We equip building sites with transport systems, and our next customer is fitting out a high-rise where palletised blocks still go to each floor by hand truck.
We need an autonomous material transport robot: a driverless reach truck that collects pallets and takes them to the work.

1. We need 20 a year at a build cost of at most €70,000 each. The maker is a steel fabricator with a small machine shop. It cannot pay for moulds, patterns or press tools.
2. Carry 1,000 kg, centred 500 mm ahead of the fork faces. Pallets are up to 1,100 mm wide and 815 mm deep, and their openings are clear to 100 mm above the floor.
3. Raise the forks to at least 700 mm, and correct a pallet that stands 40 mm to one side without shunting.
4. Fork mounting to ISO 2328 class 2, for rented attachments.
5. Fit the site hoist: 2.6 m long, 1.6 m wide and 2.2 m high in travel trim, and at most 1,800 kg empty.
6. Travel laden at 0.8 m/s on the level and climb 4 % ramps. Turn on the spot and move sideways in corridors.
7. Find its route and its pallets without floor markers.
8. Meet ISO 3691-4, and detect people standing or lying in every direction of travel. The load stays up if power or the lift motor's drive is lost.
9. Work an 8-hour shift at 48 V. Recharge at our docking station, which has two sprung contacts 110 mm apart, 220 mm above the floor, at 50 A. The truck's contacts are dead elsewhere.
10. Work indoors in concrete dust, on damp slabs.
11. Be lifted by crane, or from the side by a fork truck with tines 150 x 50 mm at 780 mm centres.
12. Battery and drive tyres are changed on site without dismantling the truck.

**Design reasoning**

**Two states: reaching out and travelling**

The truck either reaches ahead for a pallet or travels with it drawn in. Reaching out governs balance and strength. Travelling governs length, grip and battery.

The planning mass is 1,400 kg, but the pieces add up to nearer 1,600 kg, so I size with 1,600 kg, or 2,600 kg laden. A 4 % ramp then asks 2,600 x 9.81 x 0.04 = 1.02 kN, plus 0.38 kN of rolling resistance at 1.5 %.

**The whole mast moves**

The forks need 915 mm of travel. A fixed mast with a scissor linkage could give it, but at full reach the load would act 500 + 265 + 915 mm ahead of the lift rails, a moment of 16.5 kN m. With the mast itself running along the outriggers the distance stays 765 mm and the moment 7.5 kN m, so I move the mast.

The outriggers are 378 mm wide with a 544 mm gap for mast and forks. With the mast in, the load's centre lies behind the front castors' axles, and the pallet can be set down on rubber strips on the decks.

**Two steered wheels among four castors**

Two fixed drive wheels would turn the truck on the spot but never move it sideways. Four roller-rimmed wheels would do both, but each would carry 650 kg on small rollers in concrete grit. I use one steered drive wheel in each outrigger and a twin-wheel castor at each corner.

A rigid drive wheel would lift off at the foot of a ramp. The axles lie 695 and 938 mm from it, so 4 % asks 0.04 x 695 x 938 / 1,633 = 16 mm; the swing arm gives 25 mm down and 26 mm up. The spring, compressed 87 mm at 19 N/mm, pushes with 1.65 kN. Through its lever of 495 to 260 mm, and with the module's weight, it puts 3.6 kN on the tyre.

- **Drive:** the ramp asks 1.4 kN. The motor's 3.8 N m through 31:1 gives about 105 N m a wheel, or 2.3 kN for both on 180 mm tyres.
- **Steering:** scrubbing at 5.5 kN asks about 0.7 x 5.5 kN x 20 mm = 77 N m. The gearbox's 32 N m through 96:20 teeth gives 150 N m.

**Keeping the tail down**

At full reach the load's centre is up to 785 mm ahead of the front axles: 785 kg m. The truck's 1,600 kg, about 0.825 m behind them, gives 1,320 kg m. The drive springs also lift, by 734 kg x 0.625 m = 460 kg m. That leaves just under 50 kg on the rear castors, and only with about 400 kg of ballast: 22 flame-cut plates, 40 mm thick, in the tail. Cast weights would need a pattern.

That holds on the level. With the forks up, the load's centre is about 1.3 m high and the truck's 0.5 m, so each 1 % of slope takes (1,000 x 1.3 + 1,600 x 0.5) x 0.01 = 21 kg m of the 75 that are left. At 4 % the rear castors would lift, and braking would add to it. The controller therefore runs a laden mast out, or lifts a pallet with the mast out, only on slopes up to 1 %, and keeps the truck standing until the mast is in again. Starting and stopping the mast at 0.1 m/s² takes another 16 kg m, which leaves 38. A harder stop can lift the castors for a moment but not tip the truck: without the springs' lift it has 535 kg m in hand.

**A lift that weighs its load**

A hydraulic cylinder would add a pump and oil to an electric truck. I choose a 32 x 10 ball screw, hung from the mast's head so that the load pulls it straight.

Load, carriage and forks weigh about 1,170 kg, or 11.5 kN, which asks 20 N m at the screw. The 1 kW servo gives about 29 N m through 10:1 and a toothed belt. The belt could part, so a 32 N m brake sits on the screw itself, against the 17 N m with which the load drives it back. The screw hangs on a ring load cell, which stops the lift at 1,050 kg.

The uprights are solid S355 bars, 50 x 100 mm. Each takes about 4.2 kN m, some 50 MPa.

**Reach and side shift**

Size 30 profile rails serve all three slides. At full reach the front reach blocks carry about 15 kN each, against a rating of 38.7 kN. On a 4 % ramp, mast and load ask 0.54 kN; the reach gearbox's 40 N m on a 40 mm pinion gives 2 kN. The laden fork plate asks 0.44 kN on a cross slope, and its servo cylinder gives 3 kN over ±50 mm.

Fork plate and shift together reach 305 mm from the middle, but the gap's half width is 272 mm. The controller therefore frees the shift only with the mast run out or the forks above the decks.

**Plate work for twenty a year**

The cost aim and the ban on tooling settle the structure. Frames are laser-cut plate and sawn bar, welded, and the faces that must be true are milled afterwards. Covers are folded 2 mm DC01 instead of mouldings. One 400 W servo type serves both steering axes and the reach.

The outriggers have 8 mm S355 side walls under a 10 mm top plate. A front castor's 8.9 kN and the drive wheel's 3.6 kN bend one with at most 13 kN m at the bay wall. The two 190 mm side walls alone then see about 135 MPa.

**Finding pallets and people**

A 3D lidar on an arch finds the route, and a depth camera on the fork plate finds the pallet. Two safety scanners look out through slits under the decks, 330 mm above the floor, ahead and along the flanks. A person lying down is lower than that. A third scanner on the mast's foot therefore looks 145 mm high between the outriggers, and a fourth looks 160 mm high to the rear. Two more hang under brackets at the noses' outer corners and look 155 mm high, ahead and along the flanks. Each plugs into the scanner above it. The brackets reach 64 mm ahead of the noses, 28 mm short of the pallet's edge with the mast run out.

**Power, cables and charging**

A 48 V, 150 Ah battery lies low in the rear bay. Two copper pads on a bar at the tail meet the charger. Their contactor closes only when a coded switch reads the charger's tag and the charger's voltage is present.

One cable carrier, of 100 mm radius, feeds the mast; a second, of 55 mm, feeds the carriage. Fans blow filtered air into the cabinet, and it leaves through the brushes round the cables.

**Assembly and service**

The base is welded, milled and painted. Castors and sprung wheel modules go in from below, then rails and battery. The mast is built aside and lowered onto its blocks. Forks, ballast, cabinet, arch and covers follow.

For a tyre, the outrigger is jacked up and four M10 screws free leg, wheel and motor downward. The battery rolls out forward with the mast run out. It weighs 64 kg, so it needs a hoist.

**Check against the brief**

The ramp test and the test of the scanners' fields hold up the release of the model that follows.

- **Volume and cost:** the processes suit 20 a year without tooling. The €70,000 is not costed, and the parts list must be priced before release; plate structure, flame-cut ballast, folded covers and the shared servo serve it.
- **Load:** to be tested. For 1,000 kg at 500 mm, a truck of 1,600 kg keeps just under 50 kg on its rear castors. At the planning mass of 1,400 kg the drive springs would lift them, so the first truck is weighed at full reach, and must take more ballast if they lift. On a slope of 1 %, with the mast starting or stopping, about 23 kg stays. On anything steeper, and while the truck travels, a laden mast stays in, and no pallet is lifted with the mast out.
- **Pallets:** met. The fork tips go down to 86 mm at the end switch, under the 100 mm that is clear. The forks, 1,070 mm long, reach through a depth of 815 mm, and a width of 1,100 mm stays within the base's 1,300 mm.
- **Fork height and side correction:** met, 785 mm against 700 mm and ±50 mm against 40 mm.
- **Mounting:** provided. The fork plate has the class 2 height of 407 mm and takes the hooks. On a plain top edge a rented attachment could slide sideways, so a notch 16 mm wide and 15 mm deep in its middle holds it. The notch's size is to be checked against the standard before the first plate is cut.
- **Hoist:** met as modelled, 2,315 mm long, 1,516 mm wide over the low scanners' brackets and 1,958 mm high, where 2,600, 1,600 and 2,200 mm are allowed. The mass, about 1,600 kg, is to be weighed.
- **Speed:** met, 1.0 m/s against 0.8 m/s; laden on the level it asks 0.38 kN of the drives' 2.3 kN.
- **Ramp:** to be tested. At its foot a drive wheel may keep only 2.5 kN, which leaves little grip on a damp slab. Both wheels then need a friction of up to 1.4 / 5 = 0.28, or 0.30 with 200 kg more ballast; if the truck slides in the test, stiffer wheel springs and more ballast must go in, within the 200 kg that the hoist leaves and without lifting the empty truck's noses.
- **Turning and sideways travel:** provided; the castors' scrub is to be tested.
- **Route and pallet finding:** to be tested.
- **People:** to be tested, and with it ISO 3691-4. A person lying down is about 200 mm high, and the scanners under the decks would look 130 mm over one beside the truck or close ahead of the outriggers. The low pair at the noses looks 45 mm below that height, and leaves only a strip 52 mm wide unseen along each flank. The lengths of the fields are to be set from the stopping distances of the first truck. Sideways travel and turns are held to 0.3 m/s with a buzzer.
- **Load held:** met by calculation, 32 against 17 N m.
- **Shift:** to be tested. 7.2 kWh over 8 hours allows 0.9 kW on average.
- **Docking:** the contact positions are met, 110 mm apart and 220 mm high; the dead-contact circuit is to be tested. The charging circuit is fused at 63 A for the 50 A, but how warm the contacts get is to be measured before release.
- **Dust and damp:** to be tested. The steering gears run open inside the outriggers; if grit reaches the teeth, they need a cover, which isn't in the model yet.
- **Lifting:** met by crane on four eyes, each good for 2,000 kg against the whole truck's 1,600 kg, but only with a spreader frame that keeps the slings off the cabinet, which is wider than the base. By fork truck it is met only with the mast run out, which moves the centre of gravity well ahead of the rear tine. The ribs leave at least 168 mm for each 150 mm tine, and the base 60 mm of height for 50 mm.
- **Battery and tyres:** met; four M8 screws and a plug free the battery, and four M10 screws each wheel unit.

design.py (build123d, millimetres) builds the pieces and their assembly, and ends with product, the parts list, where each made piece names the folder of its shop programs. Its other words: bodies: what moves as one, the first standing still; joins: how the copies of a body hold; joints: a tree, each at 0 in the pose drawn; stops: copies that meet at the end of a range; couples: gears, screws, belts and cables; rolls: how it runs on the floor; springs: their two ends; cables: drawn only; order: each copy with the way it comes from, and how far; show: about six seconds of the product at work; along: threaded on before the wire is fixed; slings: cloth or cord fast to two bodies; carries: the load of its use; yearly: how many are made in a year; spec: the ratings, loads, sizes and flows of such a product; drives: what moves each axis; tools: tool points with their payload. Part 1 of 6:

FILE: design.py
"""Autonomous material transport robot: a driverless reach truck for building sites.

x runs across, y from the noses rearward, z up. The near side is -x, the far side +x.
"""
import math
from contextlib import contextmanager

from build123d import *


# ---------------------------------------------------------------- standards
PITCH = {3: 0.5, 4: 0.7, 5: 0.8, 6: 1, 8: 1.25, 10: 1.5, 12: 1.75, 20: 2.5}  # ISO 261, coarse
CLEAR = {3: 3.4, 4: 4.5, 5: 5.5, 6: 6.6, 8: 9, 10: 11, 12: 13.5}  # ISO 273, medium
CAP_HEAD = {3: (5.5, 2.5), 4: (7, 3), 5: (8.5, 4), 6: (10, 5), 8: (13, 6), 10: (16, 8), 12: (18, 10)}  # ISO 4762: across, key
BUTTON_HEAD = {4: (7.6, 2.5), 5: (9.5, 3), 6: (10.5, 4), 8: (14, 5), 10: (17.5, 6)}  # ISO 7380: across, key
SUNK_HEAD = 2.24  # ISO 10642: head over thread
KEYS = {14: (5, 3, 2.3), 19: (6, 3.5, 2.8), 20: (6, 3.5, 2.8), 28: (8, 4, 3.3)}  # DIN 6885 by shaft: width, depth in shaft, depth in hub
KEY_L = {14: 25, 20: 28, 28: 28}  # by shaft
SHEET, BEND_R = 2, 2  # all covers
TAPPED_SHEET = 4  # where M4 screws hold a cover or a device
LEAD_IN = 0.5  # chamfer at the mouth of every seat
EDGE_BREAK = 0.3  # milled on the cut edges that a hand meets
DOWEL_D, DOWEL_L = 10, 24  # ISO 8734
DOWEL_SLIP = DOWEL_D + 0.05  # reamed for a dowel that comes out by hand
WASHER = {5: (5.3, 10, 1), 6: (6.4, 12, 1.6)}  # ISO 7089
BUSH_HOLE, BIG_BUSH_HOLE = 26, 50  # for cable bushes
PANEL_HOLE = 22.3  # IEC 60947-5-1
CLIPS = {"Cable clip 6": (6, 10, 1.2, 4, 4.4), "Cable clip 8": (8, 10, 1.2, 4, 4.4), "Cable clip": (13, 12, 1.4, 5, 5.3), "Cable clip 18": (18, 12, 1.4, 5, 5.3)}  # nylon P-clips: bundle, width, band, screw, hole
CLIP_LEG, CLIP_BEND = 8, 1  # from the bundle to the screw; inner radius of the upper leg

# ---------------------------------------------------------------- base
HALF, GAP, LENGTH = 650, 272, 1985  # half width, half the gap between the outriggers, length
SKIRT_Z, RAMP_Z, LEDGE_Z = 60, 98, 260
NOSE_RAMP, TAIL_RAMP = 135, 100
WALL, TOP_T, BELLY_T = 8, 10, 4
UNDER_Z = LEDGE_Z - TOP_T
TRACK = (HALF + GAP) / 2  # middle of an outrigger
INSIDE = HALF - GAP - 2 * WALL
BULKHEAD_Y, BULKHEAD_STEP = (372, 1262), 144  # two pairs, with a belly plate between each
RIB_Y, RIB_T, RIB_H = (465, 645, 1245, 1423), 10, 35  # they guide the forks of a truck that loads the robot; the mast is run out for that, which brings the centre of gravity between them
EYE_AT, EYE_M, EYE_BOSS = ((115, 210), (1880, 210)), 20, (46, 25)  # the front ones leave room for the low scanners at the noses
SIGHT_HOLE = (1238, 217)
INNER_CLAMPS = ((1040, 210), (1800, 210))  # holes that hold an inner plate on the router, behind mast and counterweights
TAIL_SLOT, TAIL_SLOT_AT = (54, 20), (1873, 92)  # low in each side plate, beside the rear castor
BAY_Y, BAY_FLOOR_Z, BAY_FLOOR_END = 1375, 80, 1940  # the bay between the outriggers, under the cabinet
CASTOR_Y, CASTOR_HOLES, CASTOR_TRAIL = (170, 1803), 126, 35
CASTOR_WHEEL, CASTOR_TREAD, CASTOR_TRACK = 160, 50, 166
CASTOR_CROWN = 60  # a crowned tread bears on about 22 of its width, and swivels easily under load
WEIGHT, WEIGHT_HOLES, WEIGHT_BOLT = (215, 270, 40), 130, 350  # counterweight plates of 18 kg; their bolts take -0.9 to +1.8 on each plate
BAY_WEIGHT, NECK_WEIGHT = (159, 1837), (420, 1641)  # middles of the stacks
BAY_STACK, NECK_STACK = 8, 3  # with 1000 kg at full reach they keep the rear castors down against the wheel springs
BAY_Z = BAY_FLOOR_Z + TOP_T
STACK_Z = BAY_Z + BAY_STACK * WEIGHT[2]
LID_HALF, LID_Y, LID_DEEP, LID_ROOM = GAP - 2, (1750, LENGTH - WALL - 1), 160, 25  # the lid rides on the stack alone, and has room above for thick plates
BATTERY, BATTERY_EARS, BATTERY_HOLES, BATTERY_ROOM = (470, 310, 295), (534, 110, 6), (514, 70), 10  # it rolls out forward, between the outriggers
BATTERY_Y, BATTERY_Z, EAR_Z = BAY_Y + BATTERY[1] / 2, BAY_Z + 3, 185
BATTERY_PLUG, BATTERY_PLUG_Y, BATTERY_WAY_Z = (130, 60, 45), -50, 440  # the plug on its lid; top of the opening that it leaves by
ROLLER_D, ROLLER_W, ROLLER_X, ROLLER_BASE = 26, 12, 254, 230  # KR 26 track rollers
RUNNER, RUNNER_STOP = (2 * (GAP - ROLLER_X), 345, TOP_T), 15  # they carry the battery until it stands clear of the cabinet
CHARGE_Z, CHARGE_BLOCK, CHARGE_PAD, CHARGE_PITCH, CHARGE_HOLES = 220, (250, 60, 20), (70, 44, 10), 110, (226, 36)
CHARGE_R, CHARGE_STUD, PAD_SCREWS = 8, 34, (15, 26)  # corners; each pad's terminal, from the middle of the block, and its screws
DOCK_BAR = (260, 60, 60)  # it roofs the rear scanner, and brings the pads out behind everything else
DOCK_SWITCH, DOCK_SWITCH_R, DOCK_SWITCH_HOLES, DOCK_SWITCH_GRIP = (26, 37, 18), 4, 22, 11  # it reads the charger's coded tag
DOCK_POCKET = (DOCK_SWITCH[0] + 1, DOCK_SWITCH[1] + 1, 10)  # its face lies 2 behind the pads'
TERMINAL_L, CABLE_LUG = 100, (12, 1.5, 26)  # a brass post brings each terminal into the bay; the lug on it: across, thick, long

# spine, deck and covers of an outrigger
SPINE_IN, SPINE_OUT, SPINE_T = 416, 590, 6  # the outer wall stands so far in that a nose scanner sees along the whole flank
SPINE_FRONT, COVER_FRONT = 90, 362
DECK_Z, DECK_T, DECK_IN, DECK_FRONT, DECK_R, DECK_LIP = 388, 6, 412, -8, 50, 44
BEARER_Y, BEARER_W, BEARER_T = (400, 740, 1217, 1345), 40, 12
DECK_SCREW_X, INNER_SCREW_X = 507, 438
PAD_X, PAD_W, PAD_T = (DECK_SCREW_X, 434), 42, 4  # rubber strips that the pallet is set down on
PAD_LENGTH = (1040, 1180)
HOOD_Z, HOOD_IN, HOOD_BEVEL = 322, 425, 61
POST_Y = (180, 320)  # standoffs that carry nose hood and deck
COVER_SCREW_Y, COVER_SCREW_Z, COVER_TOP = 420, 333, 342  # a key reaches the screws through the slit under the deck
SCANNER_AT, SCANNER_HOLES, SCANNER_W = (583, 70), 84, 80  # the nose pair scans 330 high, through the slit under the deck; the slot in each hood shows its display
REAR_SCANNER_Y, SCANNER_NOTCH = 1992, (90, 190)  # half sunk in a notch of the tail plate it scans 160 high, and finds a person lying
SCANNER_GUARD, SCANNER_GUARD_R, SCANNER_ROOM = (140, 70, 40), 12, 4  # a solid U round its foot, on a tongue of the bay's floor
NOSE_LOW_AT, NOSE_LOW_Z, NOSE_LOW_ROOM = (702, -8), 225, 56  # a scanner hangs at each nose's outer corner and scans 155 high, ahead and along the flank
LOW_LEAD = ((605, 205), (544, 25))  # its lead passes the nose plate (x, z) and the top plate (x, y) here
LOW_SCANNER_AT = (-118, 1048)  # on the mast's foot it scans 145 high, forward under the raised forks and rearward over the well; its blind side faces the near upright
SCANNER_SPACER = 10  # lifts its beam over the screw brake and that one's screws
SCANNER_PLUG = (10, 36, 24)  # an angled plug takes its lead up the upright
CAMERA_AT, CAMERA, CAMERA_HOLES = (476, 17), (90, 25, 25), 45
CAMERA_SLOT, SCANNER_SLOT = (88, 18), (70, 24)

# ---------------------------------------------------------------- steer-drive module, all
MODULE_Y, WHEEL_D, WHEEL_W = 830, 180, 60  # so far forward, its springs lift neither the tail at full reach nor the noses of the empty truck
AXLE_Z = WHEEL_D / 2
LEG_X, LEG_T, LEG_W, LEG_BORE, LEG_FOOT = 36, 20, 124, 80, 66
LEG_EARS, LEG_SCREWS, LEG_DOWELS = (196, 32), (-88, -71, 71, 88), (-35, 35)  # for a new tyre, four screws from below free the leg with its wheel and motor
HUB_PCD, WHEEL_PCD, DRIVE_PCD, BRAKE_PCD, PULSE_PCD, MOTOR_CAP_PCD = 112, 90, 145, 72, 50, 110
DRIVE_X, DRIVE_L, BRAKE_L = LEG_X + LEG_T, 65, 36
TURRET_Z, TURRET_FLOOR, TURRET_H, GEAR_FACE, TURRET_HUB = WHEEL_D - 19, 15, 38, 20, 228
TURRET_WINDOW, TURRET_WINDOW_R, TURRET_RELIEF = (WHEEL_W + 8, 122), 10, 154
STEER_M, TURRET_TEETH, PINION_TEETH, BACKLASH = 2.5, 96, 20, 0.12
PINION_L, PINION_HUB = 30, 28  # the hub makes room for the key
STEER_CENTRES = STEER_M * (TURRET_TEETH + PINION_TEETH) / 2
RING_D, RING_BORE, RING_H, RING_SPLIT, RING_OUTER_PCD, RING_INNER_PCD = 210, 90, 25, 147.5, 187, 112
RING_Z = TURRET_Z + TURRET_FLOOR
KING_T, KING_PILOT = 2, 60
ARM_Z, ARM_T, ARM_W, ARM_WIDE, ARM_TAIL = RING_Z + RING_H + KING_T, 15, 152, (-170, 68), 74  # the wide part's rear corners stop the rise, one on each side
PIVOT_Y, PIVOT_Z, PIVOT_D = -260, 85, 20  # y from the steering axis; so low, a tyre force takes only a third of itself off the wheel
BOSS, BOSS_SCREWS = (120, 40), 30
BUSH_D, BUSH_L, BUSH_FLANGE = 25, 20, 3
LUG, LUG_SCREWS, LUG_Z, LUG_SINK = (30, 76, 70), 46, PIVOT_Z - 24, 11  # lugs and screws stay above the forks of a truck that loads the robot
LUG_X = BOSS[0] / 2 + BUSH_FLANGE + 0.3 + LUG[0] / 2
BRACKET_T, BRACKET_END = 12, MODULE_Y + PIVOT_Y + 45  # the lugs hang under two brackets in the corners of the wheel well
SPRING_Y, SPRING_D, SPRING_WIRE, SPRING_COILS, SPRING_FREE = 235, 70, 8, 9, 245  # 19 N/mm; the wheel bears 3.6 kN on the level, 2.2 kN at the foot of a 5 % ramp
SPRING_GRADE = "oil-tempered SiCr wire EN 10270-2 FDSiCr, 1710 MPa"  # shot-peened and preset
SPRING_SEAT, SPRING_SINK = SPRING_D + 1, 3  # a recess at each end
SPRING_Z = ARM_Z + ARM_T - SPRING_SINK
SPRING_L = DECK_Z - DECK_T - BEARER_T + SPRING_SINK - SPRING_Z
ROD_D, ROD_HEAD, ROD_SLOT = 16, (36, 10), (48, 20, 2.5)  # the arm's slot: long, wide, behind the rod
DROP, RISE = 5.5, 5.7  # swing of the arm: 25 down and 26 up at the wheel, where the foot or crest of a 5 % ramp asks 20
ROD_GAP = 48.6  # between the arm and the rod's head, which stops the drop
ROD_L = SPRING_Z + SPRING_L - ARM_Z + ROD_GAP
STEER_STOP, PIN_L, PIN_IN, PIN_ANGLE = 105, 50, 18, 52  # two pins in the turret's hub meet two posts under the arm; the controller stops at 100
POST_D, POST_R, PIN_HOLE = 20, 138, DOWEL_D - 0.03  # the pins are pressed into holes that are reamed undersize
ENCODER_PCD, ENCODER_PILOT, ENCODER_SHAFT = 30, 20, 10
MODULE_WAY = 105  # the module is lifted in so far behind its place, and its pivot boss is passed forward over a skid rib
MODULE_SLOT = (SPINE_IN + SPINE_T, 520, MODULE_Y - 205, MODULE_Y + MODULE_WAY + 280)  # opening of the top plate
MODULE_CABLE = (554, 1120)
TRAY_FROM, TRAY_R = (510, 1000), 152  # the tray that the wheel's cable loops lie on, clear of the module's way in
WHEEL_CABLE_D, WHEEL_LEAD_D, WHEEL_LOOP_X, WRAP_FROM = 14, 5, 544, (550, 960, 82)  # from there to the top plate, spiral wrap binds the brake's and the encoder's lead to the stiff motor cable, which keeps them off the floor
TIE_BAR_Y, TIE_BAR_Z, TIE_BAR_T, BUNDLE = 1195, 285, 4, (519, 570, 303)  # the module's five cables are tied down here: from x, to x, top
TIE_W, TIE_T = 4.8, 1.2

# servos: flange, length, pilot, screw circle, screw, shaft, shaft's length
SERVO_400, SERVO_1000 = (60, 160, 50, 70, 5, 14, 28), (100, 200, 95, 115, 8, 19, 38)
# gearboxes: body, pilot, screw circle, screw, shaft
GEAR_60, GEAR_90 = (60, 40, 52, 5, 14), (90, 60, 75, 6, 20)
ANGLE_AXIS, ANGLE_REACH, REACH_GEAR_L, LIFT_GEAR_L = 78, 62, 95, 100
STEER_COLLAR, REACH_COLLAR, LIFT_COLLAR = 19, 21.5, 25  # from a gearbox's face to the hub on its shaft
DRIVE_RATIO, STEER_RATIO, REACH_RATIO, LIFT_RATIO = 31, 40, 64, 10

# ---------------------------------------------------------------- reach
RAIL_W, RAIL_H, RAIL_PITCH, RAIL_SINK = 28, 26, 80, 12  # profile rail, size 30
BLOCK_W, BLOCK_L, BLOCK_H, BLOCK_GAP, BLOCK_HOLES = 60, 97, 45, 6, 40
BLOCK_THREAD = 10  # the blocks are tapped M8 so deep, and every screw enters 9
SPOT_D, SPOT_DEEP, FORK_SCREW_SINK = 14, 2.5, 3.5  # for that, the heads lie so deep in shoes and back plates, and in the fork plate
RAIL_SLOT, SEAT = RAIL_W + 0.1, 2  # width and depth of the slot that a rail lies in
BLOCK_SEAT, BLOCK_SINK, BLOCK_SEAT_R = (90, BLOCK_W + 0.2), 1.5, 8  # each block lies in a pocket that is milled after welding
REACH_X, REACH_RAIL_Y, REACH_RAIL_L, REACH_HOLES = 335, 765, 1420, 18
BED_W, BED_H = 40, 20
REACH_RAIL_Z = LEDGE_Z + BED_H - SEAT
REACH_BLOCK_Y = (910, 1310)
REACH_OUT, REACH_IN = 805, 110  # run out, the forks' hooks stand 13 ahead of the noses, so that the side shift is free at every height
SHOE_Z, PLATE = REACH_RAIL_Z + BLOCK_H - BLOCK_SINK, 20
SHOE_Y, SHOE_IN, SHOE_OUT, WEB_Z = (860, 1360), 280, 365, SHOE_Z - 55
BUFFER_D, BUFFER_H = 20, 17
STOP, STOP_X, STOP_SCREWS, STOP_BUFFERS = (104, 30, 40), 332, 40, 84
STOP_Y = (SHOE_Y[0] - REACH_OUT - BUFFER_H - STOP[1] / 2, SHOE_Y[1] + REACH_IN + BUFFER_H + STOP[1] / 2)
RACK_M, RACK_TEETH, RACK, RACK_BED_H, RACK_HOLES, RACK_HOLE_PITCH, RACK_HOLE_X = 2, 159, 20, 40, 8, 125, 7.5
RACK_L = RACK_TEETH * RACK_M * math.pi
PINION_AT = (-DECK_IN + RACK - RACK_M + RACK_M * PINION_TEETH / 2, 1112)
RACK_Y = PINION_AT[1] - 54 * RACK_M * math.pi  # its middle
NIP_Y, NIP_GAP = 26, 4  # a guard before and behind the pinion keeps fingers out of the rack
SWITCH_T, SWITCH_HOLES, SWITCH_LEAD, REACH_SWITCH = 8, 18, 6, ((125, SHOE_Z + 8), (1350, SHOE_Z + 8))
DOG_W, DOG_GAP, DOG_EARLY = 24, 3, 5  # a dog passes its end switch at 3 of the 8 mm that it senses, and trips it 5 before the buffer

# ---------------------------------------------------------------- mast and lift
MAST_X, MAST_Y, UPRIGHT_W, UPRIGHT_D = 195, 988, 50, 100
FOOT_Z, HEAD_Z = 45, 1245
UPRIGHT_L, MAST_MID = HEAD_Z - FOOT_Z - PLATE, (HEAD_Z + FOOT_Z + PLATE) / 2
MAST_SCREW_Y, MAST_DOWEL_Y = (36, 82), 59  # from the upright's front
LIFT_RAIL_L, LIFT_HOLES = 1160, 15
CLIP_PITCH = 170  # cable clips behind the uprights
TIE_CLIP_PITCH, TIE_CLIP_Z = 120, 365  # the clips that take the near side's cables across behind the mast's tie
LIFT_SWITCH_Y = 24  # from the upright's front
WING_Y, WING_Z, TIE_Z = (995, 1055), 450, (300, 420)
SCREW_Y, SCREW_D, LEAD, JOURNAL, NUT_D, NUT_PCD = 1020, 32, 10, 25, 50, 65
BEARING_D, BEARING_H = 52, 15  # 7205 and 6205
FOOT_SEAT, FOOT_SEAT_H = BEARING_D - 0.02, BEARING_H + 1  # the 6205 is pressed up to a shoulder
SCREW_BRAKE, SCREW_BRAKE_PCD, SCREW_BRAKE_BORE = (148, 64), 132, 28  # on the screw itself: 32 N m against the 17 with which the rated load drives it back
LOAD_SENSOR, LOAD_SENSOR_PCD, LOAD_SENSOR_PILOT = (146, 32), 128, 90  # a ring load cell under the mast's head: the screw's whole thrust passes through it
LOAD_SENSOR_BORE, LOAD_SENSOR_RECESS = 50, 8  # the bearing housing stands on its hub, and touches nothing else
HOUSING_D, HOUSING_PCD, HOUSING_T, CAP_D, CAP_T = 80, 66, 10, 92, 6
BELT_PITCH, BELT_TEETH, PULLEY_TEETH, BELT_W, PULLEY_H = 8, 110, 28, 30, 38  # HTD 880-8M-30
MOTOR_X = (BELT_TEETH - PULLEY_TEETH) * BELT_PITCH / 2
PULLEY_Z = HEAD_Z + PLATE + LIFT_COLLAR
SLIDE, SLIDE_SCREWS = (128, 124, 12), (88, 92)
JACK, JACK_X, JACK_SCREWS, JACK_HOLES = (15, 100, SLIDE[2]), 245, 80, 36  # two set screws push the slide out and keep the belt tight
GUARD_X, GUARD_Y, GUARD_H, GUARD_POSTS = (-90, 398), (945, 1105), 75, (110, 220)
LIFT_DOWN, LIFT_UP = 575, 170  # lowest, the heels are 10 and the tips' top 81 above the floor; an EN 13698-1 pallet is open to 100
CARRIER_W, CARRIER_H, CARRIER_WALL, LINK, CARRIER_HOLES = 40, 26, 3, 44, 14
LIFT_CARRIER = (-247, 1215, 505, 55)  # x, y of the fixed run, z of the bend's centre, its radius
LIFT_CARRIER_Z = (HEAD_Z - 5, 1030)  # fixed and moving end
REACH_CARRIER, REACH_CARRIER_H = (389, 1185, 100), 35  # x, y of the bend's centre, its radius: 8 times the thickest cable
REACH_CARRIER_Y = (770, 1110)  # fixed and moving end; the bend points rearward, away from the pallet
REACH_CARRIER_Z = LEDGE_Z + REACH_CARRIER_H / 2 + REACH_CARRIER[2]
SPINE_WINDOW = (505, 605, LEDGE_Z + 6, LEDGE_Z + 36)  # its cables pass under the deck here

# ---------------------------------------------------------------- carriage, forks and load
FORK_Y, FORK_Z, FORK_X, FORK_RAKE = 725, 620, 202, 2
FORK_W, FORK_T, FORK_L = 100, 35, 1070
FORK_PLATE_W, FORK_PLATE_H, FORK_PLATE_T, FORK_PLATE_UP = 510, 407, 16, 76  # ISO 2328 class 2A
FORK_NOTCH = (16, 15)  # width and depth, in the middle of the top edge
FORK_PLATE_Y, FORK_PLATE_Z = FORK_Y + FORK_T, FORK_Z - FORK_T + FORK_PLATE_UP
ROW_Z, SHIFT_BLOCK_X, SHIFT = (715, 1015), 130, 50  # the two rows of blocks
SHIFT_RAIL_L, SHIFT_HOLES, BAR_H = 460, 6, 80
SHIFT_RAIL_Y = FORK_PLATE_Y + FORK_PLATE_T - BLOCK_SINK + BLOCK_H
BAR_Y = SHIFT_RAIL_Y - SEAT
BACK_Y = MAST_Y + SEAT - BLOCK_H + BLOCK_SINK - PLATE  # front of the two back plates
BACK_W, BACK_Z = 70, (FOOT_Z + PLATE + BUFFER_H + LIFT_DOWN, HEAD_Z - BUFFER_H - LIFT_UP)
CHEEK_T, SHELF_Z, SHELF_T = 12, 880, 25
BEAM, BEAM_WALL, BEAM_Y, GUSSET_X = 80, 10, (BAR_Y + PLATE + BACK_Y) / 2, 42  # a tube and two gussets keep the nut square under load
NUT_ROOM, NUT_FACE = NUT_D + 2, 84  # the nut finds its place on a milled face, and is tightened with the carriage at the top
NUT_Z = SHELF_Z + BLOCK_SINK
SHELF_CLAMPS = [(-68, 945), (68, 945)]  # holes that hold the carriage on the mill
LIFT_SWITCH_Z = (SHELF_Z - LIFT_DOWN + DOG_EARLY, SHELF_Z + SHELF_T + LIFT_UP - DOG_EARLY)
CYLINDER_AT, CYLINDER_L, CYLINDER_SCREWS, ROD_END_X = (808, 805), 215, ((863, 903), (787, 823)), 110
REST_HALF, REST_TOP, REST_W, REST_T, REST_R, REST_BAR_Z, REST_SCREWS = 292, 1240, 50, 8, 30, (900, 960), 32
REST_END, REST_EDGE_R = REST_BAR_Z[0] - 5, 1  # the hoop's lower ends; the rounded edges of its flat bar
PALLET_CAMERA_Z, CAMERA_LEAD = 860, (-77, 860)
LOOP_R, LOOP_X, LOOP_CLIP_X, LOOP_Z = 55, 50, (-5, 10), 848  # its cable rolls in a U between a clip on the fork plate and one under the nut shelf
PALLET, PALLET_GAP, BOARD, BOARD_W = (1100, 815, 123), 12, 17, 100
BRICK, BRICK_GAP = (530, 326, 245), 18

# ---------------------------------------------------------------- neck, cabinet and arch
NECK_HALF, NECK_Y, NECK_SEAM, NECK_R = 615, (1375, 1765), 1446, 40
TUBE, TUBE_WALL = 40, 5
STANCHION, DOUBLER_T = (20, 40), 8  # flat bars that carry the electrical plate; the plate under the arch
NECK_POST_Y, NECK_SCREW_Z, NECK_RAIL_HOLES = (1428, 1728), (402, 443), 104
NECK_SLOTS, TUNNEL = ((348, 408), (417, 412)), (276, 572, 357)
CAB_HALF, CAB_Y, CAB_Z, FLOOR_T = 675, (1355, 1880), (485, 1272), 5
SLOPE_Y, SLOPE_Z, SLOPE_LIP = 1651, 1072, 25
SLOPE = math.degrees(math.atan2(CAB_Z[1] - SLOPE_Z, CAB_Y[1] - SLOPE_Y))
STANCHION_X, STANCHION_M8, STANCHION_M4, STANCHION_M6 = 510, (560, 1110), (1178, 1200), (600, 790, 980)
RADIO_AT, RADIO_HOLES, TIE_MOUNT_AT = (-420, 1144), (88, 67), (-376, 1200)
ANTENNA_AT, ANTENNA_DEEP = (380, 1560), 30  # on the roof behind the mast
ENTRY, ENTRY_Y, ENTRY_RIM = (1130, 125), 1498, 12  # the floor's one opening, closed round the cables by brushes
ENTRY_SLOT = 7  # the brush frame's holes are slots along it, which take the scatter of so long a pattern
FAN_AT, FAN, FAN_T, FAN_HOLES = (1516, 1008), 120, 25, 105
GRILLE_HOLE = 7
FILTER_T = 10  # both fans blow inward through a filter, and the air leaves by the brushes in the floor
GUARD_WIRE, GUARD_RINGS = 1.6, range(17, 116, 14)  # the finger guard on each fan's inner face
BUZZER_AT, PORT_AT, PORT, PORT_OPENING, PORT_HOLES = (1439, 1155), (1721, 825), (116, 144), (80, 108), (98, 61)
FOOT_ANGLE, HOOD_SCREW_Y = (30, 5, 400), (1480, 1780)
DOOR, DOOR_Z, DOOR_HOLES = (1240, 510), 770, (304, 242)
GASKET_T, GASKET_SET = 2, 1.6  # free and squeezed
SCREEN, SCREEN_HOLES, ISOLATOR_X, RESET_X = (270, 200), (256, 186), 330, 220  # on the slope
STOP_BUTTON_AT, COLLAR_D, COLLAR_H, COLLAR_FLOOR = (600, 1544), 88, 48, 3
TOWER_AT, TOWER_D, TOWER_POLE, TOWER_BASE_Z, TOWER_LAMP_Z, TIER = (612, 1392), 56, 20, 1510, 1600, 49.5
TOWER_SEAM_Z = 1555  # between its foot and its terminal housing
ARCH_T, ARCH_WALL, ARCH_HALF, ARCH_Y, ARCH_KNEE, ARCH_PEAK, ARCH_TOP = 45, 2.5, 378, 1388, 1558, 104, 1848
ARCH_X = ARCH_HALF - ARCH_T / 2
ARCH_LEAN = math.degrees(math.atan2(ARCH_HALF - ARCH_PEAK, ARCH_TOP - ARCH_KNEE))
KNEE_MITRE, PEAK_MITRE = ARCH_LEAN / 2, (90 - ARCH_LEAN) / 2
KNEE_Z = ARCH_KNEE - ARCH_T / 2 * math.tan(math.radians(KNEE_MITRE))
PEAK_X, PEAK_Z = ARCH_PEAK - ARCH_T / 2 * math.tan(math.radians(PEAK_MITRE)), ARCH_TOP - ARCH_T / 2
RAFTER_L = math.hypot(ARCH_X - PEAK_X, PEAK_Z - KNEE_Z)
ARCH_FOOT_T, ARCH_FOOT_HOLES = 6, ((-42, -10), (42, -10), (-42, 46), (42, 46))
ARCH_LEG_L = KNEE_Z - CAB_Z[1] - ARCH_FOOT_T
LIDAR_PLATE, LIDAR_HOLES, LIDAR_D, LIDAR_TOP = (124, 104, 6), (96, 80), 86, 1958

# electrical plate and what it carries: width, height, depth
CHASSIS, CHASSIS_Z = (1060, 500, TAPPED_SHEET), 790
CHASSIS_Y = CAB_Y[0] + SHEET + STANCHION[1] + CHASSIS[2]
DEVICE = {
    "Large drive": (104, 130, 56), "Small drive": (76, 110, 44), "Computer": (250, 120, 72), "Ethernet switch": (50, 110, 90),
    "Safety controller": (170, 96, 110), "Motion controller": (140, 100, 58), "Converter": (190, 90, 48), "Contactor": (58, 60, 72),
    "Fuse holder": (90, 36, 42), "Distribution block": (130, 56, 48), "Terminal block": (120, 40, 44), "Inertial unit": (44, 40, 24), "Charge fuse": (70, 36, 42),
}
PLUGS = {
    "Large drive": 6, "Small drive": 6, "Computer": 8, "Ethernet switch": 6, "Safety controller": 17, "Motion controller": 6, "Converter": 3, "Contactor": 3,
    "Fuse holder": 3, "Distribution block": 10, "Terminal block": 6, "Inertial unit": 1, "Charge fuse": 3,
}
DEVICE_AT = {
    "Large drive": ((-410, 632), (410, 632), (280, 632)), "Small drive": ((-295, 622), (165, 622), (-195, 622), (65, 622)),
    "Computer": ((-345, 950),), "Ethernet switch": ((-165, 950),), "Safety controller": ((-45, 950),), "Motion controller": ((120, 950),),
    "Converter": ((-370, 790),), "Contactor": ((220, 790), (130, 790), (445, 790)), "Fuse holder": ((340, 790),), "Distribution block": ((-10, 790),),
    "Terminal block": ((-180, 790),), "Inertial unit": ((-70, 622),), "Charge fuse": ((445, 950),),
}
EAR, PLUG_UP = 8, 12  # a device's screws lie EAR above and below its case, its plugs PLUG_UP above its lower edge
PCB, PCB_R, PCB_AT, PCB_HOLES, PCB_STANDOFF = (120, 80, 1.6), 3, (330, 950), (110, 70), 10
HEADER_H = 8  # of the board's pluggable terminals
PCB_PLUGS = {"supply": (-38, -30), "bus": (-38, 30), "near tower": (-8, 30), "far tower": (26, 30), "near fan": (-8, -30), "far fan": (14, -30), "buzzer": (36, -30)}

SIDES = {"near": -1, "far": 1}
ON, BELOW = (Align.CENTER, Align.CENTER, Align.MIN), (Align.CENTER, Align.CENTER, Align.MAX)
CUT = Mode.SUBTRACT


# ---------------------------------------------------------------- features
def grid(dx, dy, nx=2, ny=2, at=(0, 0)):
    return [(at[0] + dx * (i - (nx - 1) / 2), at[1] + dy * (j - (ny - 1) / 2)) for i in range(nx) for j in range(ny)]


def circle(pcd, count, start=0, at=(0, 0)):
    turns = [math.radians(start + 360 * k / count) for k in range(count)]
    return [(at[0] + pcd / 2 * math.cos(t), at[1] + pcd / 2 * math.sin(t)) for t in turns]


def area(u0, u1, v0, v1, radius=0, mode=Mode.ADD):
    """A rectangle between limits, in the open sketch."""
    with Locations(((u0 + u1) / 2, (v0 + v1) / 2)):
        if radius:
            RectangleRounded(abs(u1 - u0), abs(v1 - v0), radius, mode=mode)
        else:
            Rectangle(abs(u1 - u0), abs(v1 - v0), mode=mode)


def outline(*corners, mode=Mode.ADD):
    """A polygon in the open sketch, whichever way round its corners run."""
    turn = sum(a[0] * b[1] - b[0] * a[1] for a, b in zip(corners, corners[1:] + corners[:1]))
    Polygon(*(corners if turn > 0 else corners[::-1]), align=None, mode=mode)


def corners(sketch, *points):
    return [v for v in sketch.vertices() if any(math.hypot(v.X - p[0], v.Y - p[1]) < 0.01 for p in points)]


def holes(d, *points):
    """Round holes in the open sketch. At a thread's major diameter they are tapped."""
    with Locations(*points):
        Circle(d / 2, mode=CUT)


def cuboid(x0, x1, y0, y1, z0, z1, mode=Mode.ADD):
    with Locations(((x0 + x1) / 2, (y0 + y1) / 2, (z0 + z1) / 2)):
        Box(abs(x1 - x0), abs(y1 - y0), abs(z1 - z0), mode=mode)


def drum(d, z0, z1, points=((0, 0),), mode=Mode.ADD):
    with Locations(*[(x, y, (z0 + z1) / 2) for x, y in points]):
        Cylinder(d / 2, abs(z1 - z0), mode=mode)


def mouths(way, points):
    """Places on a face that looks along way."""
    return [Plane(origin=p, z_dir=way).location for p in points]


def bores(d, depth, way, points):
    with Locations(*mouths(way, points)):
        Cylinder(d / 2, depth, align=BELOW, mode=CUT)


def lead_in(d, way, points):
    with Locations(*mouths(way, points)):
        Cone(d / 2 - LEAD_IN, d / 2 + LEAD_IN, 2 * LEAD_IN, align=BELOW, mode=CUT)


def seats(d, depth, way, points):
    """Bores that locate something."""
    bores(d, depth, way, points)
    lead_in(d, way, points)


def tapped(m, depth, way, points):
    """Blind threads, drilled three pitches deeper."""
    bores(m, depth, way, points)
    bores(m - PITCH[m], depth + 3 * PITCH[m], way, points)


def sunk(m, depth, way, points, below=0):
    """Clearance holes for countersunk screws, whose heads lie so far below the face."""
    mouth = SUNK_HEAD * m / 2 + below
    bores(CLEAR[m], depth, way, points)
    with Locations(*mouths(way, points)):
        Cone(m / 2, mouth, mouth - m / 2, align=BELOW, mode=CUT)


def clip_axis(piece):
    """Where a P-clip holds its cables: how far beside its screw, and how far off the face."""
    d, _, band = CLIPS[piece][:3]
    return d / 2 + CLIP_LEG, d / 2 + band


def block_seats(plane, points, rotation):
    """Pockets for rail blocks in the face that plane lies on."""
    with BuildSketch(plane) as pockets:
        with Locations(*points):
            RectangleRounded(*BLOCK_SEAT, BLOCK_SEAT_R, rotation=rotation)
    extrude(pockets.sketch, BLOCK_SINK, both=True, mode=CUT)


def at_z(z, points):
    return [(x, y, z) for x, y in points]


def section(*steps):
    """Half the section of a round piece, from (diameter, z) pairs."""
    with BuildSketch(Plane.XZ) as half:
        outline(*[(d / 2, z) for d, z in steps])
    return half.sketch


def folded(plane, points, thickness, radius):
    """The section of a folded strip. points trace one face, and the metal lies to their left; radius is inside, one for all bends or one each."""
    radii = radius if isinstance(radius, tuple) else (radius,) * (len(points) - 2)
    path = [Vector(*p) for p in points]
    ways = [(b - a).normalized() for a, b in zip(path, path[1:])]
    lefts = [Vector(-w.Y, w.X) for w in ways]
    other = [p + (a + b) * (thickness / (1 + a.dot(b))) for p, a, b in zip(path, lefts[:1] + lefts, lefts + lefts[-1:])]
    with BuildSketch(plane) as strip:
        outline(*[(p.X, p.Y) for p in path + other[::-1]])
        for k, r in enumerate(radii, 1):
            inner, outer = (other[k], path[k]) if ways[k - 1].cross(ways[k]).Z > 0 else (path[k], other[k])
            fillet(corners(strip, (inner.X, inner.Y)), r)
            fillet(corners(strip, (outer.X, outer.Y)), r + thickness)
    return strip.sketch


def flange(a, b, depth):
    """Section and run of a flange folded down along the edge a to b of a sheet whose top is z = 0; the sheet lies to the left."""
    a, b = Vector(*a), Vector(*b)
    way = (b - a).normalized()
    plane = Plane(origin=a, x_dir=(-way.Y, way.X, 0), z_dir=way)
    return folded(plane, [(1, 0), (-SHEET - BEND_R, 0), (-SHEET - BEND_R, -depth)], SHEET, BEND_R), (b - a).length, way


def teeth(module, count, z):
    """An involute gear's outline, 20 degrees, with a tooth on +x."""
    pitch, tip, root = module * count / 2, module * (count / 2 + 1), module * (count / 2 - 1.25)
    base = pitch * math.cos(math.radians(20))
    roll = lambda r: math.tan(t := math.acos(min(base / r, 1))) - t
    half = lambda r: (math.pi * module / 2 - BACKLASH) / (2 * pitch) + roll(pitch) - roll(r)
    polar = lambda r, t: (r * math.cos(t), r * math.sin(t))
    low, middle = max(base, root), math.pi / count
    with BuildSketch() as gap:
        with BuildLine():
            flank = ThreePointArc(*[polar(r, half(r) - middle) for r in (low, pitch, tip + 0.1)])
            if low > root:
                Line(polar(root, half(low) - middle), flank @ 0)
            Line(polar(root, half(low) - middle), (root, 0))
            Line(flank @ 1, (tip + module, 0))
            mirror(about=Plane.XZ)
        make_face()
    with BuildSketch(Plane.XY.offset(z)) as gear:
        Circle(tip)
        with PolarLocations(0, count, math.degrees(middle)):
            add(gap.sketch, mode=CUT)
    return gear.sketch


def keyway(shaft, z0, z1):
    """A hub's keyway, on +x."""
    width, _, depth = KEYS[shaft]
    cuboid(0, shaft / 2 + depth, -width / 2, width / 2, z0, z1, CUT)


def tube_section(side, wall):
    with BuildSketch(Plane.YZ) as ring:
        RectangleRounded(side, side, 1.5 * wall)
        RectangleRounded(side - 2 * wall, side - 2 * wall, 0.5 * wall, mode=CUT)
    return ring.sketch


PX, NX, PY, NY, UP, DOWN = (1, 0, 0), (-1, 0, 0), (0, 1, 0), (0, -1, 0), (0, 0, 1), (0, 0, -1)

# hole patterns that two pieces share
CASTOR_SCREWS = [p for y in CASTOR_Y for p in grid(CASTOR_HOLES, CASTOR_HOLES, at=(TRACK, y))]
SCANNER_SCREWS, CAMERA_SCREWS = grid(0, SCANNER_HOLES, 1, 2, SCANNER_AT), grid(CAMERA_HOLES, 0, 2, 1, CAMERA_AT)
NOSE_LOW_SCREWS = grid(0, SCANNER_HOLES, 1, 2, NOSE_LOW_AT)
STOP_HOLES = [p for y in STOP_Y for p in grid(STOP_SCREWS, 0, 2, 1, (STOP_X, y))]
LUG_HOLES = grid(2 * LUG_X, LUG_SCREWS, at=(TRACK, MODULE_Y + PIVOT_Y))
HUB_SCREWS, BOSS_HOLES = circle(HUB_PCD, 6, 30), grid(BOSS_SCREWS, 0, 4, 1, (0, PIVOT_Y))
POST_ANGLE = math.radians(180 - PIN_ANGLE - STEER_STOP) - math.asin((POST_D + DOWEL_D) / 2 / POST_R)  # from straight ahead
STOP_POSTS = [(s * POST_R * math.sin(POST_ANGLE), -POST_R * math.cos(POST_ANGLE)) for s in (-1, 1)]
PIN_WAYS = [(x, y, 0) for turn in (90, 270) for k in (-1, 1) for x, y in circle(2, 1, turn + k * PIN_ANGLE)]  # the two that look rearward take the pins
RING_SCREWS = circle(RING_OUTER_PCD, 12, 15)
POSTS = [(DECK_SCREW_X, y) for y in POST_Y]
BRIDGE_Y = MODULE_Y + SPRING_Y
DECK_SCREWS = POSTS + [(DECK_SCREW_X, y) for y in BEARER_Y] + [(INNER_SCREW_X, y) for y in BEARER_Y[2:]]
COVER_MID = (COVER_FRONT + BAY_Y) / 2
COVER_SCREWS = grid(COVER_SCREW_Y, 0, 3, 1, (COVER_MID, COVER_SCREW_Z))
NECK_WEIGHT_SCREWS, BAY_WEIGHT_SCREWS = grid(0, WEIGHT_HOLES, 1, 2, NECK_WEIGHT), [p for s in (-1, 1) for p in grid(WEIGHT_HOLES, 0, 2, 1, (s * BAY_WEIGHT[0], BAY_WEIGHT[1]))]
CHARGE_SCREWS = grid(CHARGE_PITCH + 2 * PAD_SCREWS[0], PAD_SCREWS[1])
BATTERY_SCREWS = grid(*BATTERY_HOLES, at=(0, EAR_Z))
REAR_SCANNER_SCREWS, LOW_SCANNER_SCREWS = circle(SCANNER_HOLES, 2, 135, (0, REAR_SCANNER_Y)), circle(SCANNER_HOLES, 2, 45, LOW_SCANNER_AT)
SCANNER_GUARD_SCREWS = grid((SCANNER_GUARD[0] + SCANNER_NOTCH[0]) / 2, 0, 2, 1, (0, LENGTH + SCANNER_GUARD[1] / 2))
DOCK_SWITCH_SCREWS, TERMINALS = grid(0, DOCK_SWITCH_HOLES, 1, 2), grid(2 * CHARGE_STUD, 0, 2, 1)
ROLLERS = grid(2 * ROLLER_X, ROLLER_BASE)
SCREW_BRAKE_SCREWS, LOAD_SENSOR_SCREWS, HOUSING_SCREWS = circle(SCREW_BRAKE_PCD, 3), circle(LOAD_SENSOR_PCD, 8, 22.5), circle(HOUSING_PCD, 6)
TIE_CLIPS = grid(TIE_CLIP_PITCH, 0, 3, 1, (0, TIE_CLIP_Z))
LOOP_ASIDE, LOOP_OFF = clip_axis("Cable clip 6")
LOOP_Y = FORK_PLATE_Y + FORK_PLATE_T + LOOP_OFF
FORK_CLIP, SHELF_CLIP = (LOOP_CLIP_X[0], LOOP_Z - LOOP_ASIDE), (LOOP_CLIP_X[1], LOOP_Y + 2 * LOOP_R + LOOP_ASIDE)
ENTRY_SCREWS = grid(ENTRY[0] / 3, ENTRY[1] + ENTRY_RIM, 3, 2)
CARRIER_POST_SCREWS = grid(0, CARRIER_HOLES, 1, 2, (REACH_CARRIER_Y[1] - 15, REACH_CARRIER_Z + REACH_CARRIER[2]))
REACH_CARRIER_FIXED = grid(0, CARRIER_HOLES, 1, 2, (REACH_CARRIER[0], REACH_CARRIER_Y[0] - 15))
SHOE_SCREWS = [p for y in REACH_BLOCK_Y for p in grid(BLOCK_HOLES, BLOCK_HOLES, at=(REACH_X, y))]
MAST_SCREWS = [(s * MAST_X, MAST_Y + y) for s in (-1, 1) for y in MAST_SCREW_Y]
MAST_DOWELS = [(s * MAST_X, MAST_Y + MAST_DOWEL_Y) for s in (-1, 1)]
MAST_BUFFERS = [(s * MAST_X, BACK_Y + PLATE / 2) for s in (-1, 1)]
SHIFT_BLOCKS = [(s * SHIFT_BLOCK_X, z) for s in (-1, 1) for z in ROW_Z]
SHIFT_SCREWS = [p for at in SHIFT_BLOCKS for p in grid(BLOCK_HOLES, BLOCK_HOLES, at=at)]
NUT_SCREWS = [p for k, p in enumerate(circle(NUT_PCD, 8)) if k % 4 != 2]
CYLINDER_HOLES = [(y, z) for y in CYLINDER_SCREWS[0] for z in CYLINDER_SCREWS[1]]
NECK_POST_X, NECK_MID, NECK_TOP = NECK_HALF - SHEET - TUBE / 2, sum(NECK_POST_Y) / 2, CAB_Z[0] - FLOOR_T
NECK_RAIL_Y = [NECK_MID - NECK_RAIL_HOLES / 2, NECK_MID + NECK_RAIL_HOLES / 2]
FLOOR_SCREWS = [(s * NECK_POST_X, y) for s in (-1, 1) for y in NECK_RAIL_Y]
HOOD_SCREW_X = CAB_HALF - SHEET - FOOT_ANGLE[0] / 2
ARCH_SCREWS = [(s * ARCH_X + x, ARCH_Y + y) for s in (-1, 1) for x, y in ARCH_FOOT_HOLES]
ROOF_HOLES = ((BUSH_HOLE, [(s * ARCH_X, ARCH_Y) for s in (-1, 1)]), (TOWER_POLE + 0.5, [(s * TOWER_AT[0], TOWER_AT[1]) for s in (-1, 1)]))
DOOR_SCREWS = [p for p in grid(*DOOR_HOLES, 5, 3, (0, DOOR_Z)) if abs(p[0]) > 1.5 * DOOR_HOLES[0] or p[1] != DOOR_Z]
DEVICE_SCREWS = {name: [p for at in DEVICE_AT[name] for p in grid(0, size[1] + 2 * EAR, 1, 2, at)] for name, size in DEVICE.items()}
SLOPE_FACE = Plane(origin=(0, (SLOPE_Y + CAB_Y[1]) / 2, (SLOPE_Z + CAB_Z[1]) / 2), x_dir=NX, z_dir=(0, math.sin(math.radians(SLOPE)), math.cos(math.radians(SLOPE))))


# ---------------------------------------------------------------- base weldment: plates lie flat, drawn in (y, z), (x, z) or (x, y) of the robot
def side_outline(end):
    tail = RAMP_Z - (RAMP_Z - SKIRT_Z) * (LENGTH - end) / TAIL_RAMP
    outline((0, RAMP_Z), (NOSE_RAMP, SKIRT_Z), (LENGTH - TAIL_RAMP, SKIRT_Z), (end, tail), (end, UNDER_Z), (0, UNDER_Z))


def make_side_plate():
    with BuildPart() as plate:
        with BuildSketch():
            side_outline(LENGTH)
            holes(EYE_M + 1, *EYE_AT)
            holes(16, SIGHT_HOLE)
            with Locations(TAIL_SLOT_AT):
                RectangleRounded(*TAIL_SLOT, 4, mode=CUT)
        extrude(amount=WALL)
    return plate.part


def make_inner_plate():
    with BuildPart() as plate:
        with BuildSketch():
            side_outline(LENGTH - WALL)
            holes(CLEAR[8], *INNER_CLAMPS)
        extrude(amount=WALL)
    return plate.part


def make_nose_plate():
    with BuildPart() as plate:
        with BuildSketch():
            area(-INSIDE / 2, INSIDE / 2, RAMP_Z, UNDER_Z)
            holes(BUSH_HOLE, (LOW_LEAD[0][0] - TRACK, LOW_LEAD[0][1]))  # the low scanner's lead
        extrude(amount=WALL)
    return plate.part


def make_tail_plate():
    with BuildPart() as plate:
        with BuildSketch():
            area(WALL - HALF, HALF - WALL, RAMP_Z, UNDER_Z)
            area(-SCANNER_NOTCH[0] / 2, SCANNER_NOTCH[0] / 2, BAY_FLOOR_Z, SCANNER_NOTCH[1], 4, CUT)
            holes(BUSH_HOLE, *[(x, CHARGE_Z) for x, _ in TERMINALS])  # charging terminals
            holes(9, (0, CHARGE_Z))  # the dock switch's lead
        extrude(amount=WALL)
    return plate.part


def make_dock_bar():
    """Its face for the charge block is up."""
    t = DOCK_BAR[2]
    with BuildPart() as bar:
        Box(*DOCK_BAR, align=ON)
        drum(22, 0, t, TERMINALS, CUT)
        drum(9, 0, t, mode=CUT)
        tapped(6, 14, UP, at_z(t, grid(*CHARGE_HOLES)))
    return bar.part


def make_scanner_guard():
    w, d, h = SCANNER_GUARD
    with BuildPart() as guard:
        with BuildSketch() as face:
            area(-w / 2, w / 2, LENGTH + 1, LENGTH + d)
            fillet(face.vertices().group_by(Axis.Y)[-1], SCANNER_GUARD_R)
            area(-SCANNER_NOTCH[0] / 2, SCANNER_NOTCH[0] / 2, LENGTH - WALL, REAR_SCANNER_Y + SCANNER_W / 2 + SCANNER_ROOM, 6, CUT)
        extrude(amount=h)
        tapped(10, 24, DOWN, at_z(0, SCANNER_GUARD_SCREWS))
    return guard.part


def make_scanner_roof():
    """It is welded round a nose's outer corner from above, and the low scanner hangs under it."""
    (x, y), r = NOSE_LOW_AT, NOSE_LOW_ROOM
    with BuildPart() as plate:
        with BuildSketch() as face:
            outline((HALF - 60, 0), (HALF, 0), (HALF, y + r), (x + r, y + r), (x + r, y - r), (x - r / 2, y - r))
            fillet(corners(face, (x + r, y + r), (x + r, y - r)), 30)
            holes(CLEAR[5], *NOSE_LOW_SCREWS)
        extrude(amount=TOP_T)
    return plate.part


def make_bulkhead():
    with BuildPart() as plate:
        with BuildSketch():
            area(-INSIDE / 2, INSIDE / 2, SKIRT_Z, UNDER_Z)
            area(-100, 100, SKIRT_Z + 55, UNDER_Z - 55, 35, CUT)  # hand hole
        extrude(amount=WALL)
    return plate.part


def make_belly_plate():
    with BuildPart() as plate:
        with BuildSketch():
            Rectangle(INSIDE, BULKHEAD_STEP - WALL)
            holes(12, *grid(INSIDE - 80, 0, 2, 1))  # drains
        extrude(amount=BELLY_T)
    return plate.part


def make_cable_tray():
    with BuildPart() as plate:
        with BuildSketch():
            area(TRAY_FROM[0], HALF - WALL, TRAY_FROM[1], BULKHEAD_Y[1])
            holes(2 * TRAY_R, (TRACK, MODULE_Y + MODULE_WAY))
        extrude(amount=BELLY_T)
    return plate.part


def make_pivot_bracket():
    """x from the middle of the outrigger."""
    with BuildPart() as plate:
        with BuildSketch():
            area(BOSS[0] / 2 + 4, INSIDE / 2, BULKHEAD_Y[0] + BULKHEAD_STEP + WALL, BRACKET_END)
            holes(10, *grid(0, LUG_SCREWS, 1, 2, (LUG_X, MODULE_Y + PIVOT_Y)))
        extrude(amount=BRACKET_T)
    return plate.part


def make_skid_rib():
    with BuildPart() as rib:
        Box(HALF - GAP, RIB_T, RIB_H)
    return rib.part


def make_eye_boss():
    d, h = EYE_BOSS
    with BuildPart() as boss:
        revolve(section((EYE_M, 0), (d, 0), (d, h - 1), (d - 2, h), (EYE_M, h)))
    return boss.part


def make_top_plate():
    with BuildPart() as plate:
        with BuildSketch():
            area(GAP, HALF, 0, LENGTH)
            area(*MODULE_SLOT, 10, CUT)
            holes(BIG_BUSH_HOLE, MODULE_CABLE)
            holes(BUSH_HOLE, LOW_LEAD[1])
            holes(CLEAR[10], *CASTOR_SCREWS)
            holes(CLEAR[5], *SCANNER_SCREWS)
            holes(CLEAR[4], *CAMERA_SCREWS)
            holes(CLEAR[10], *NECK_WEIGHT_SCREWS)
            holes(10, *STOP_HOLES)
            holes(6, *POSTS)
            holes(5, *REACH_CARRIER_FIXED)
        extrude(amount=TOP_T)
    return plate.part

def make_bay_wall():
    with BuildPart() as plate:
        with BuildSketch():
            area(-GAP, GAP, SKIRT_Z, UNDER_Z)
            area(-BATTERY[0] / 2 - BATTERY_ROOM, BATTERY[0] / 2 + BATTERY_ROOM, BAY_Z, LEDGE_Z, 8, CUT)
            area(-ROLLER_X - ROLLER_W / 2 - 4, ROLLER_X + ROLLER_W / 2 + 4, BAY_Z, BAY_Z + ROLLER_D + 5, 3, CUT)  # the battery's rollers pass here
            holes(8, *BATTERY_SCREWS)
        extrude(amount=TOP_T)
    return plate.part


def make_bay_floor():
    with BuildPart() as plate:
        with BuildSketch():
            area(-GAP, GAP, BAY_Y + TOP_T, BAY_FLOOR_END)
            area(-SCANNER_GUARD[0] / 2, SCANNER_GUARD[0] / 2, BAY_FLOOR_END - 40, LENGTH + SCANNER_GUARD[1], SCANNER_GUARD_R)
            holes(CLEAR[5], *REAR_SCANNER_SCREWS)
            holes(10, *BAY_WEIGHT_SCREWS)
        extrude(amount=TOP_T)
        sunk(10, TOP_T, DOWN, at_z(0, SCANNER_GUARD_SCREWS))
    return plate.part


def make_battery_runner():
    with BuildPart() as bar:
        Box(*RUNNER, align=ON)
        drum(6, 0, RUNNER[2], [(0, RUNNER_STOP - RUNNER[1] / 2)], CUT)
    return bar.part


def make_bay_lid():
    fold = SHEET + BEND_R
    x, y0, y1 = LID_HALF - fold, LID_Y[0], LID_Y[1] - fold
    rim = [(x, y0), (x, y1), (-x, y1), (-x, y0)]
    with BuildPart() as lid:
        with BuildSketch(Plane.XY.offset(-SHEET)):
            outline(*rim)
            holes(CLEAR[10], *BAY_WEIGHT_SCREWS)
        extrude(amount=SHEET)
        for a, b in zip(rim, rim[1:]):
            profile, length, way = flange(a, b, LID_DEEP)
            extrude(profile, length, dir=way)
    return lid.part


def make_counterweight():
    with BuildPart() as plate:
        with BuildSketch():
            RectangleRounded(*WEIGHT[:2], 12)
            holes(CLEAR[10] + 1, *grid(WEIGHT_HOLES, 0, 2, 1))
            for x, y in grid(CASTOR_HOLES, 0, 2, 1, (TRACK - NECK_WEIGHT[0], CASTOR_Y[1] - CASTOR_HOLES / 2 - NECK_WEIGHT[1])):
                area(y - 13, WEIGHT[0], -x - 13, 13 - x, 10, CUT)  # a key reaches the rear castor's screws
        extrude(amount=WEIGHT[2])
    return plate.part


def make_charge_block():
    w, h, t = CHARGE_BLOCK
    with BuildPart() as block:
        with BuildSketch():
            RectangleRounded(w, h, CHARGE_R)
            holes(CLEAR[6], *grid(*CHARGE_HOLES))
            holes(16, *TERMINALS)
            holes(CLEAR[5], *CHARGE_SCREWS)
            holes(4, *DOCK_SWITCH_SCREWS)
            holes(9, (0, 0))
        extrude(amount=t)
        with BuildSketch(Plane.XY.offset(t)):
            RectangleRounded(*DOCK_POCKET[:2], DOCK_SWITCH_R)
        extrude(amount=-DOCK_POCKET[2], mode=CUT)
        bores(11, 8, DOWN, at_z(0, CHARGE_SCREWS))  # the pads' screws lie clear of the dock bar
    return block.part


def make_charge_pad():
    w, h, t = CHARGE_PAD
    with BuildPart() as pad:
        with BuildSketch():
            RectangleRounded(w, h, 6)
            holes(5, *grid(0, PAD_SCREWS[1], 1, 2, (PAD_SCREWS[0], 0)))
            holes(6, (CHARGE_STUD - CHARGE_PITCH / 2, 0))
        extrude(amount=t)
    return pad.part


# ---------------------------------------------------------------- spine, deck and covers
def make_inner_spine():
    with BuildPart() as plate:
        with BuildSketch():
            area(SPINE_FRONT, BAY_Y, LEDGE_Z, DECK_Z - DECK_T)
            holes(4, *[p for at in REACH_SWITCH for p in grid(SWITCH_HOLES, 0, 2, 1, at)])
            holes(9, *[(y, z + SWITCH_LEAD) for y, z in REACH_SWITCH])  # the switches' leads
            area(*SPINE_WINDOW, 10, CUT)
        extrude(amount=SPINE_T)
    return plate.part


def make_outer_spine():
    with BuildPart() as plate:
        with BuildSketch():
            area(COVER_FRONT, BAY_Y, LEDGE_Z, DECK_Z - DECK_T)
            area(MODULE_Y - 170, MODULE_Y + 150, LEDGE_Z + 18, HOOD_Z - 4, 12, CUT)  # service window behind the side cover
            holes(5, *COVER_SCREWS)
        extrude(amount=SPINE_T)
    return plate.part


def make_deck_bearer():
    with BuildPart() as plate:
        with BuildSketch():
            area(SPINE_IN + SPINE_T, SPINE_OUT - SPINE_T, -BEARER_W / 2, BEARER_W / 2)
            holes(6, (DECK_SCREW_X, 0), (INNER_SCREW_X, 0))
        extrude(amount=BEARER_T)
    return plate.part


def make_spring_bridge():
    with BuildPart() as plate:
        with BuildSketch():
            area(SPINE_IN + SPINE_T, SPINE_OUT - SPINE_T, -48, 48)
        extrude(amount=BEARER_T)
        sunk(10, BEARER_T, UP, [(TRACK, 0, BEARER_T)])
        bores(SPRING_SEAT, SPRING_SINK, DOWN, [(TRACK, 0, 0)])
    return plate.part


def make_tie_bar():
    with BuildPart() as bar:
        with BuildSketch():
            area(BUNDLE[0], SPINE_OUT - SPINE_T, -10, 10)
            area(BUNDLE[1], BUNDLE[1] + TIE_BAR_T, -4, 4, mode=CUT)
        extrude(amount=TIE_BAR_T)
    return bar.part


def make_deck():
    with BuildPart() as plate:
        with BuildSketch() as face:
            area(DECK_IN, HALF, DECK_FRONT, BAY_Y)
            fillet(corners(face, (HALF, DECK_FRONT)), DECK_R)
            holes(CLEAR[6], *DECK_SCREWS)
        extrude(amount=DECK_T)
    return plate.part


def make_deck_skirt():
    with BuildPart() as strip:
        extrude(folded(Plane.XY, [(DECK_IN + SHEET, DECK_FRONT), (HALF, DECK_FRONT), (HALF, BAY_Y)], SHEET, DECK_R - SHEET), DECK_LIP - DECK_T)
    return strip.part


def make_deck_edge():
    with BuildPart() as strip:
        with BuildSketch():
            area(DECK_FRONT, SPINE_FRONT, DECK_Z - DECK_LIP, DECK_Z - DECK_T)
        extrude(amount=SHEET)
    return strip.part


def make_outer_pad():
    with BuildPart() as pad:
        with BuildSketch():
            area(-PAD_W / 2, PAD_W / 2, 0, PAD_LENGTH[0], 3)
            holes(14, *[(0, y) for _, y in DECK_SCREWS if y < PAD_LENGTH[0]])
        extrude(amount=PAD_T)
    return pad.part


def make_inner_pad():
    with BuildPart() as pad:
        with BuildSketch():
            area(-PAD_W / 2, PAD_W / 2, 0, PAD_LENGTH[1], 3)
        extrude(amount=PAD_T)
    return pad.part


def make_side_cover():
    with BuildPart() as cover:
        run = [(HALF, LEDGE_Z + 0.5), (HALF, HOOD_Z), (SPINE_OUT + SHEET, HOOD_Z), (SPINE_OUT + SHEET, COVER_TOP)]
        extrude(folded(Plane.XZ, run, SHEET, BEND_R), (BAY_Y - COVER_FRONT) / 2, both=True)
        bores(CLEAR[5], SHEET, PX, [(SPINE_OUT + SHEET, y - COVER_MID, z) for y, z in COVER_SCREWS])
    return cover.part


def make_far_nose_hood():
    fold, depth, bevel = SHEET + BEND_R, HOOD_Z - LEDGE_Z - 0.5, HOOD_BEVEL
    x0, x1, y1, skew = HOOD_IN + fold, HALF - 1 - fold, COVER_FRONT - 1, fold * math.tan(math.radians(22.5))
    rim = [(x0, SPINE_FRONT), (x0, fold), (HALF - 1 - bevel - skew, fold), (x1, bevel + skew), (x1, y1)]
    with BuildPart() as hood:
        with BuildSketch(Plane.XY.offset(-SHEET)):
            outline(*rim, (x0, y1))
            holes(80, SCANNER_AT)
            holes(CLEAR[6], *POSTS)
        extrude(amount=SHEET)
        for a, b in zip(rim, rim[1:]):
            profile, length, way = flange(a, b, depth)
            extrude(profile, length, dir=way)
        with BuildSketch(Plane.XZ.offset(-SHEET)):
            with Locations((CAMERA_AT[0] + 2, LEDGE_Z - HOOD_Z + 15)):
                SlotOverall(*CAMERA_SLOT)
        extrude(amount=SHEET, mode=CUT)
        with BuildSketch(Plane(origin=(HALF - 1 - bevel / 2, bevel / 2, LEDGE_Z - HOOD_Z + 29), x_dir=(1, 1, 0), z_dir=(1, -1, 0))):
            RectangleRounded(*SCANNER_SLOT, 3)
        extrude(amount=SHEET + 1, both=True, mode=CUT)
    return hood.part


def make_near_nose_hood():
    with BuildPart() as hood:
        add(mirror(make_far_nose_hood(), Plane.YZ, mode=Mode.PRIVATE))
    return hood.part
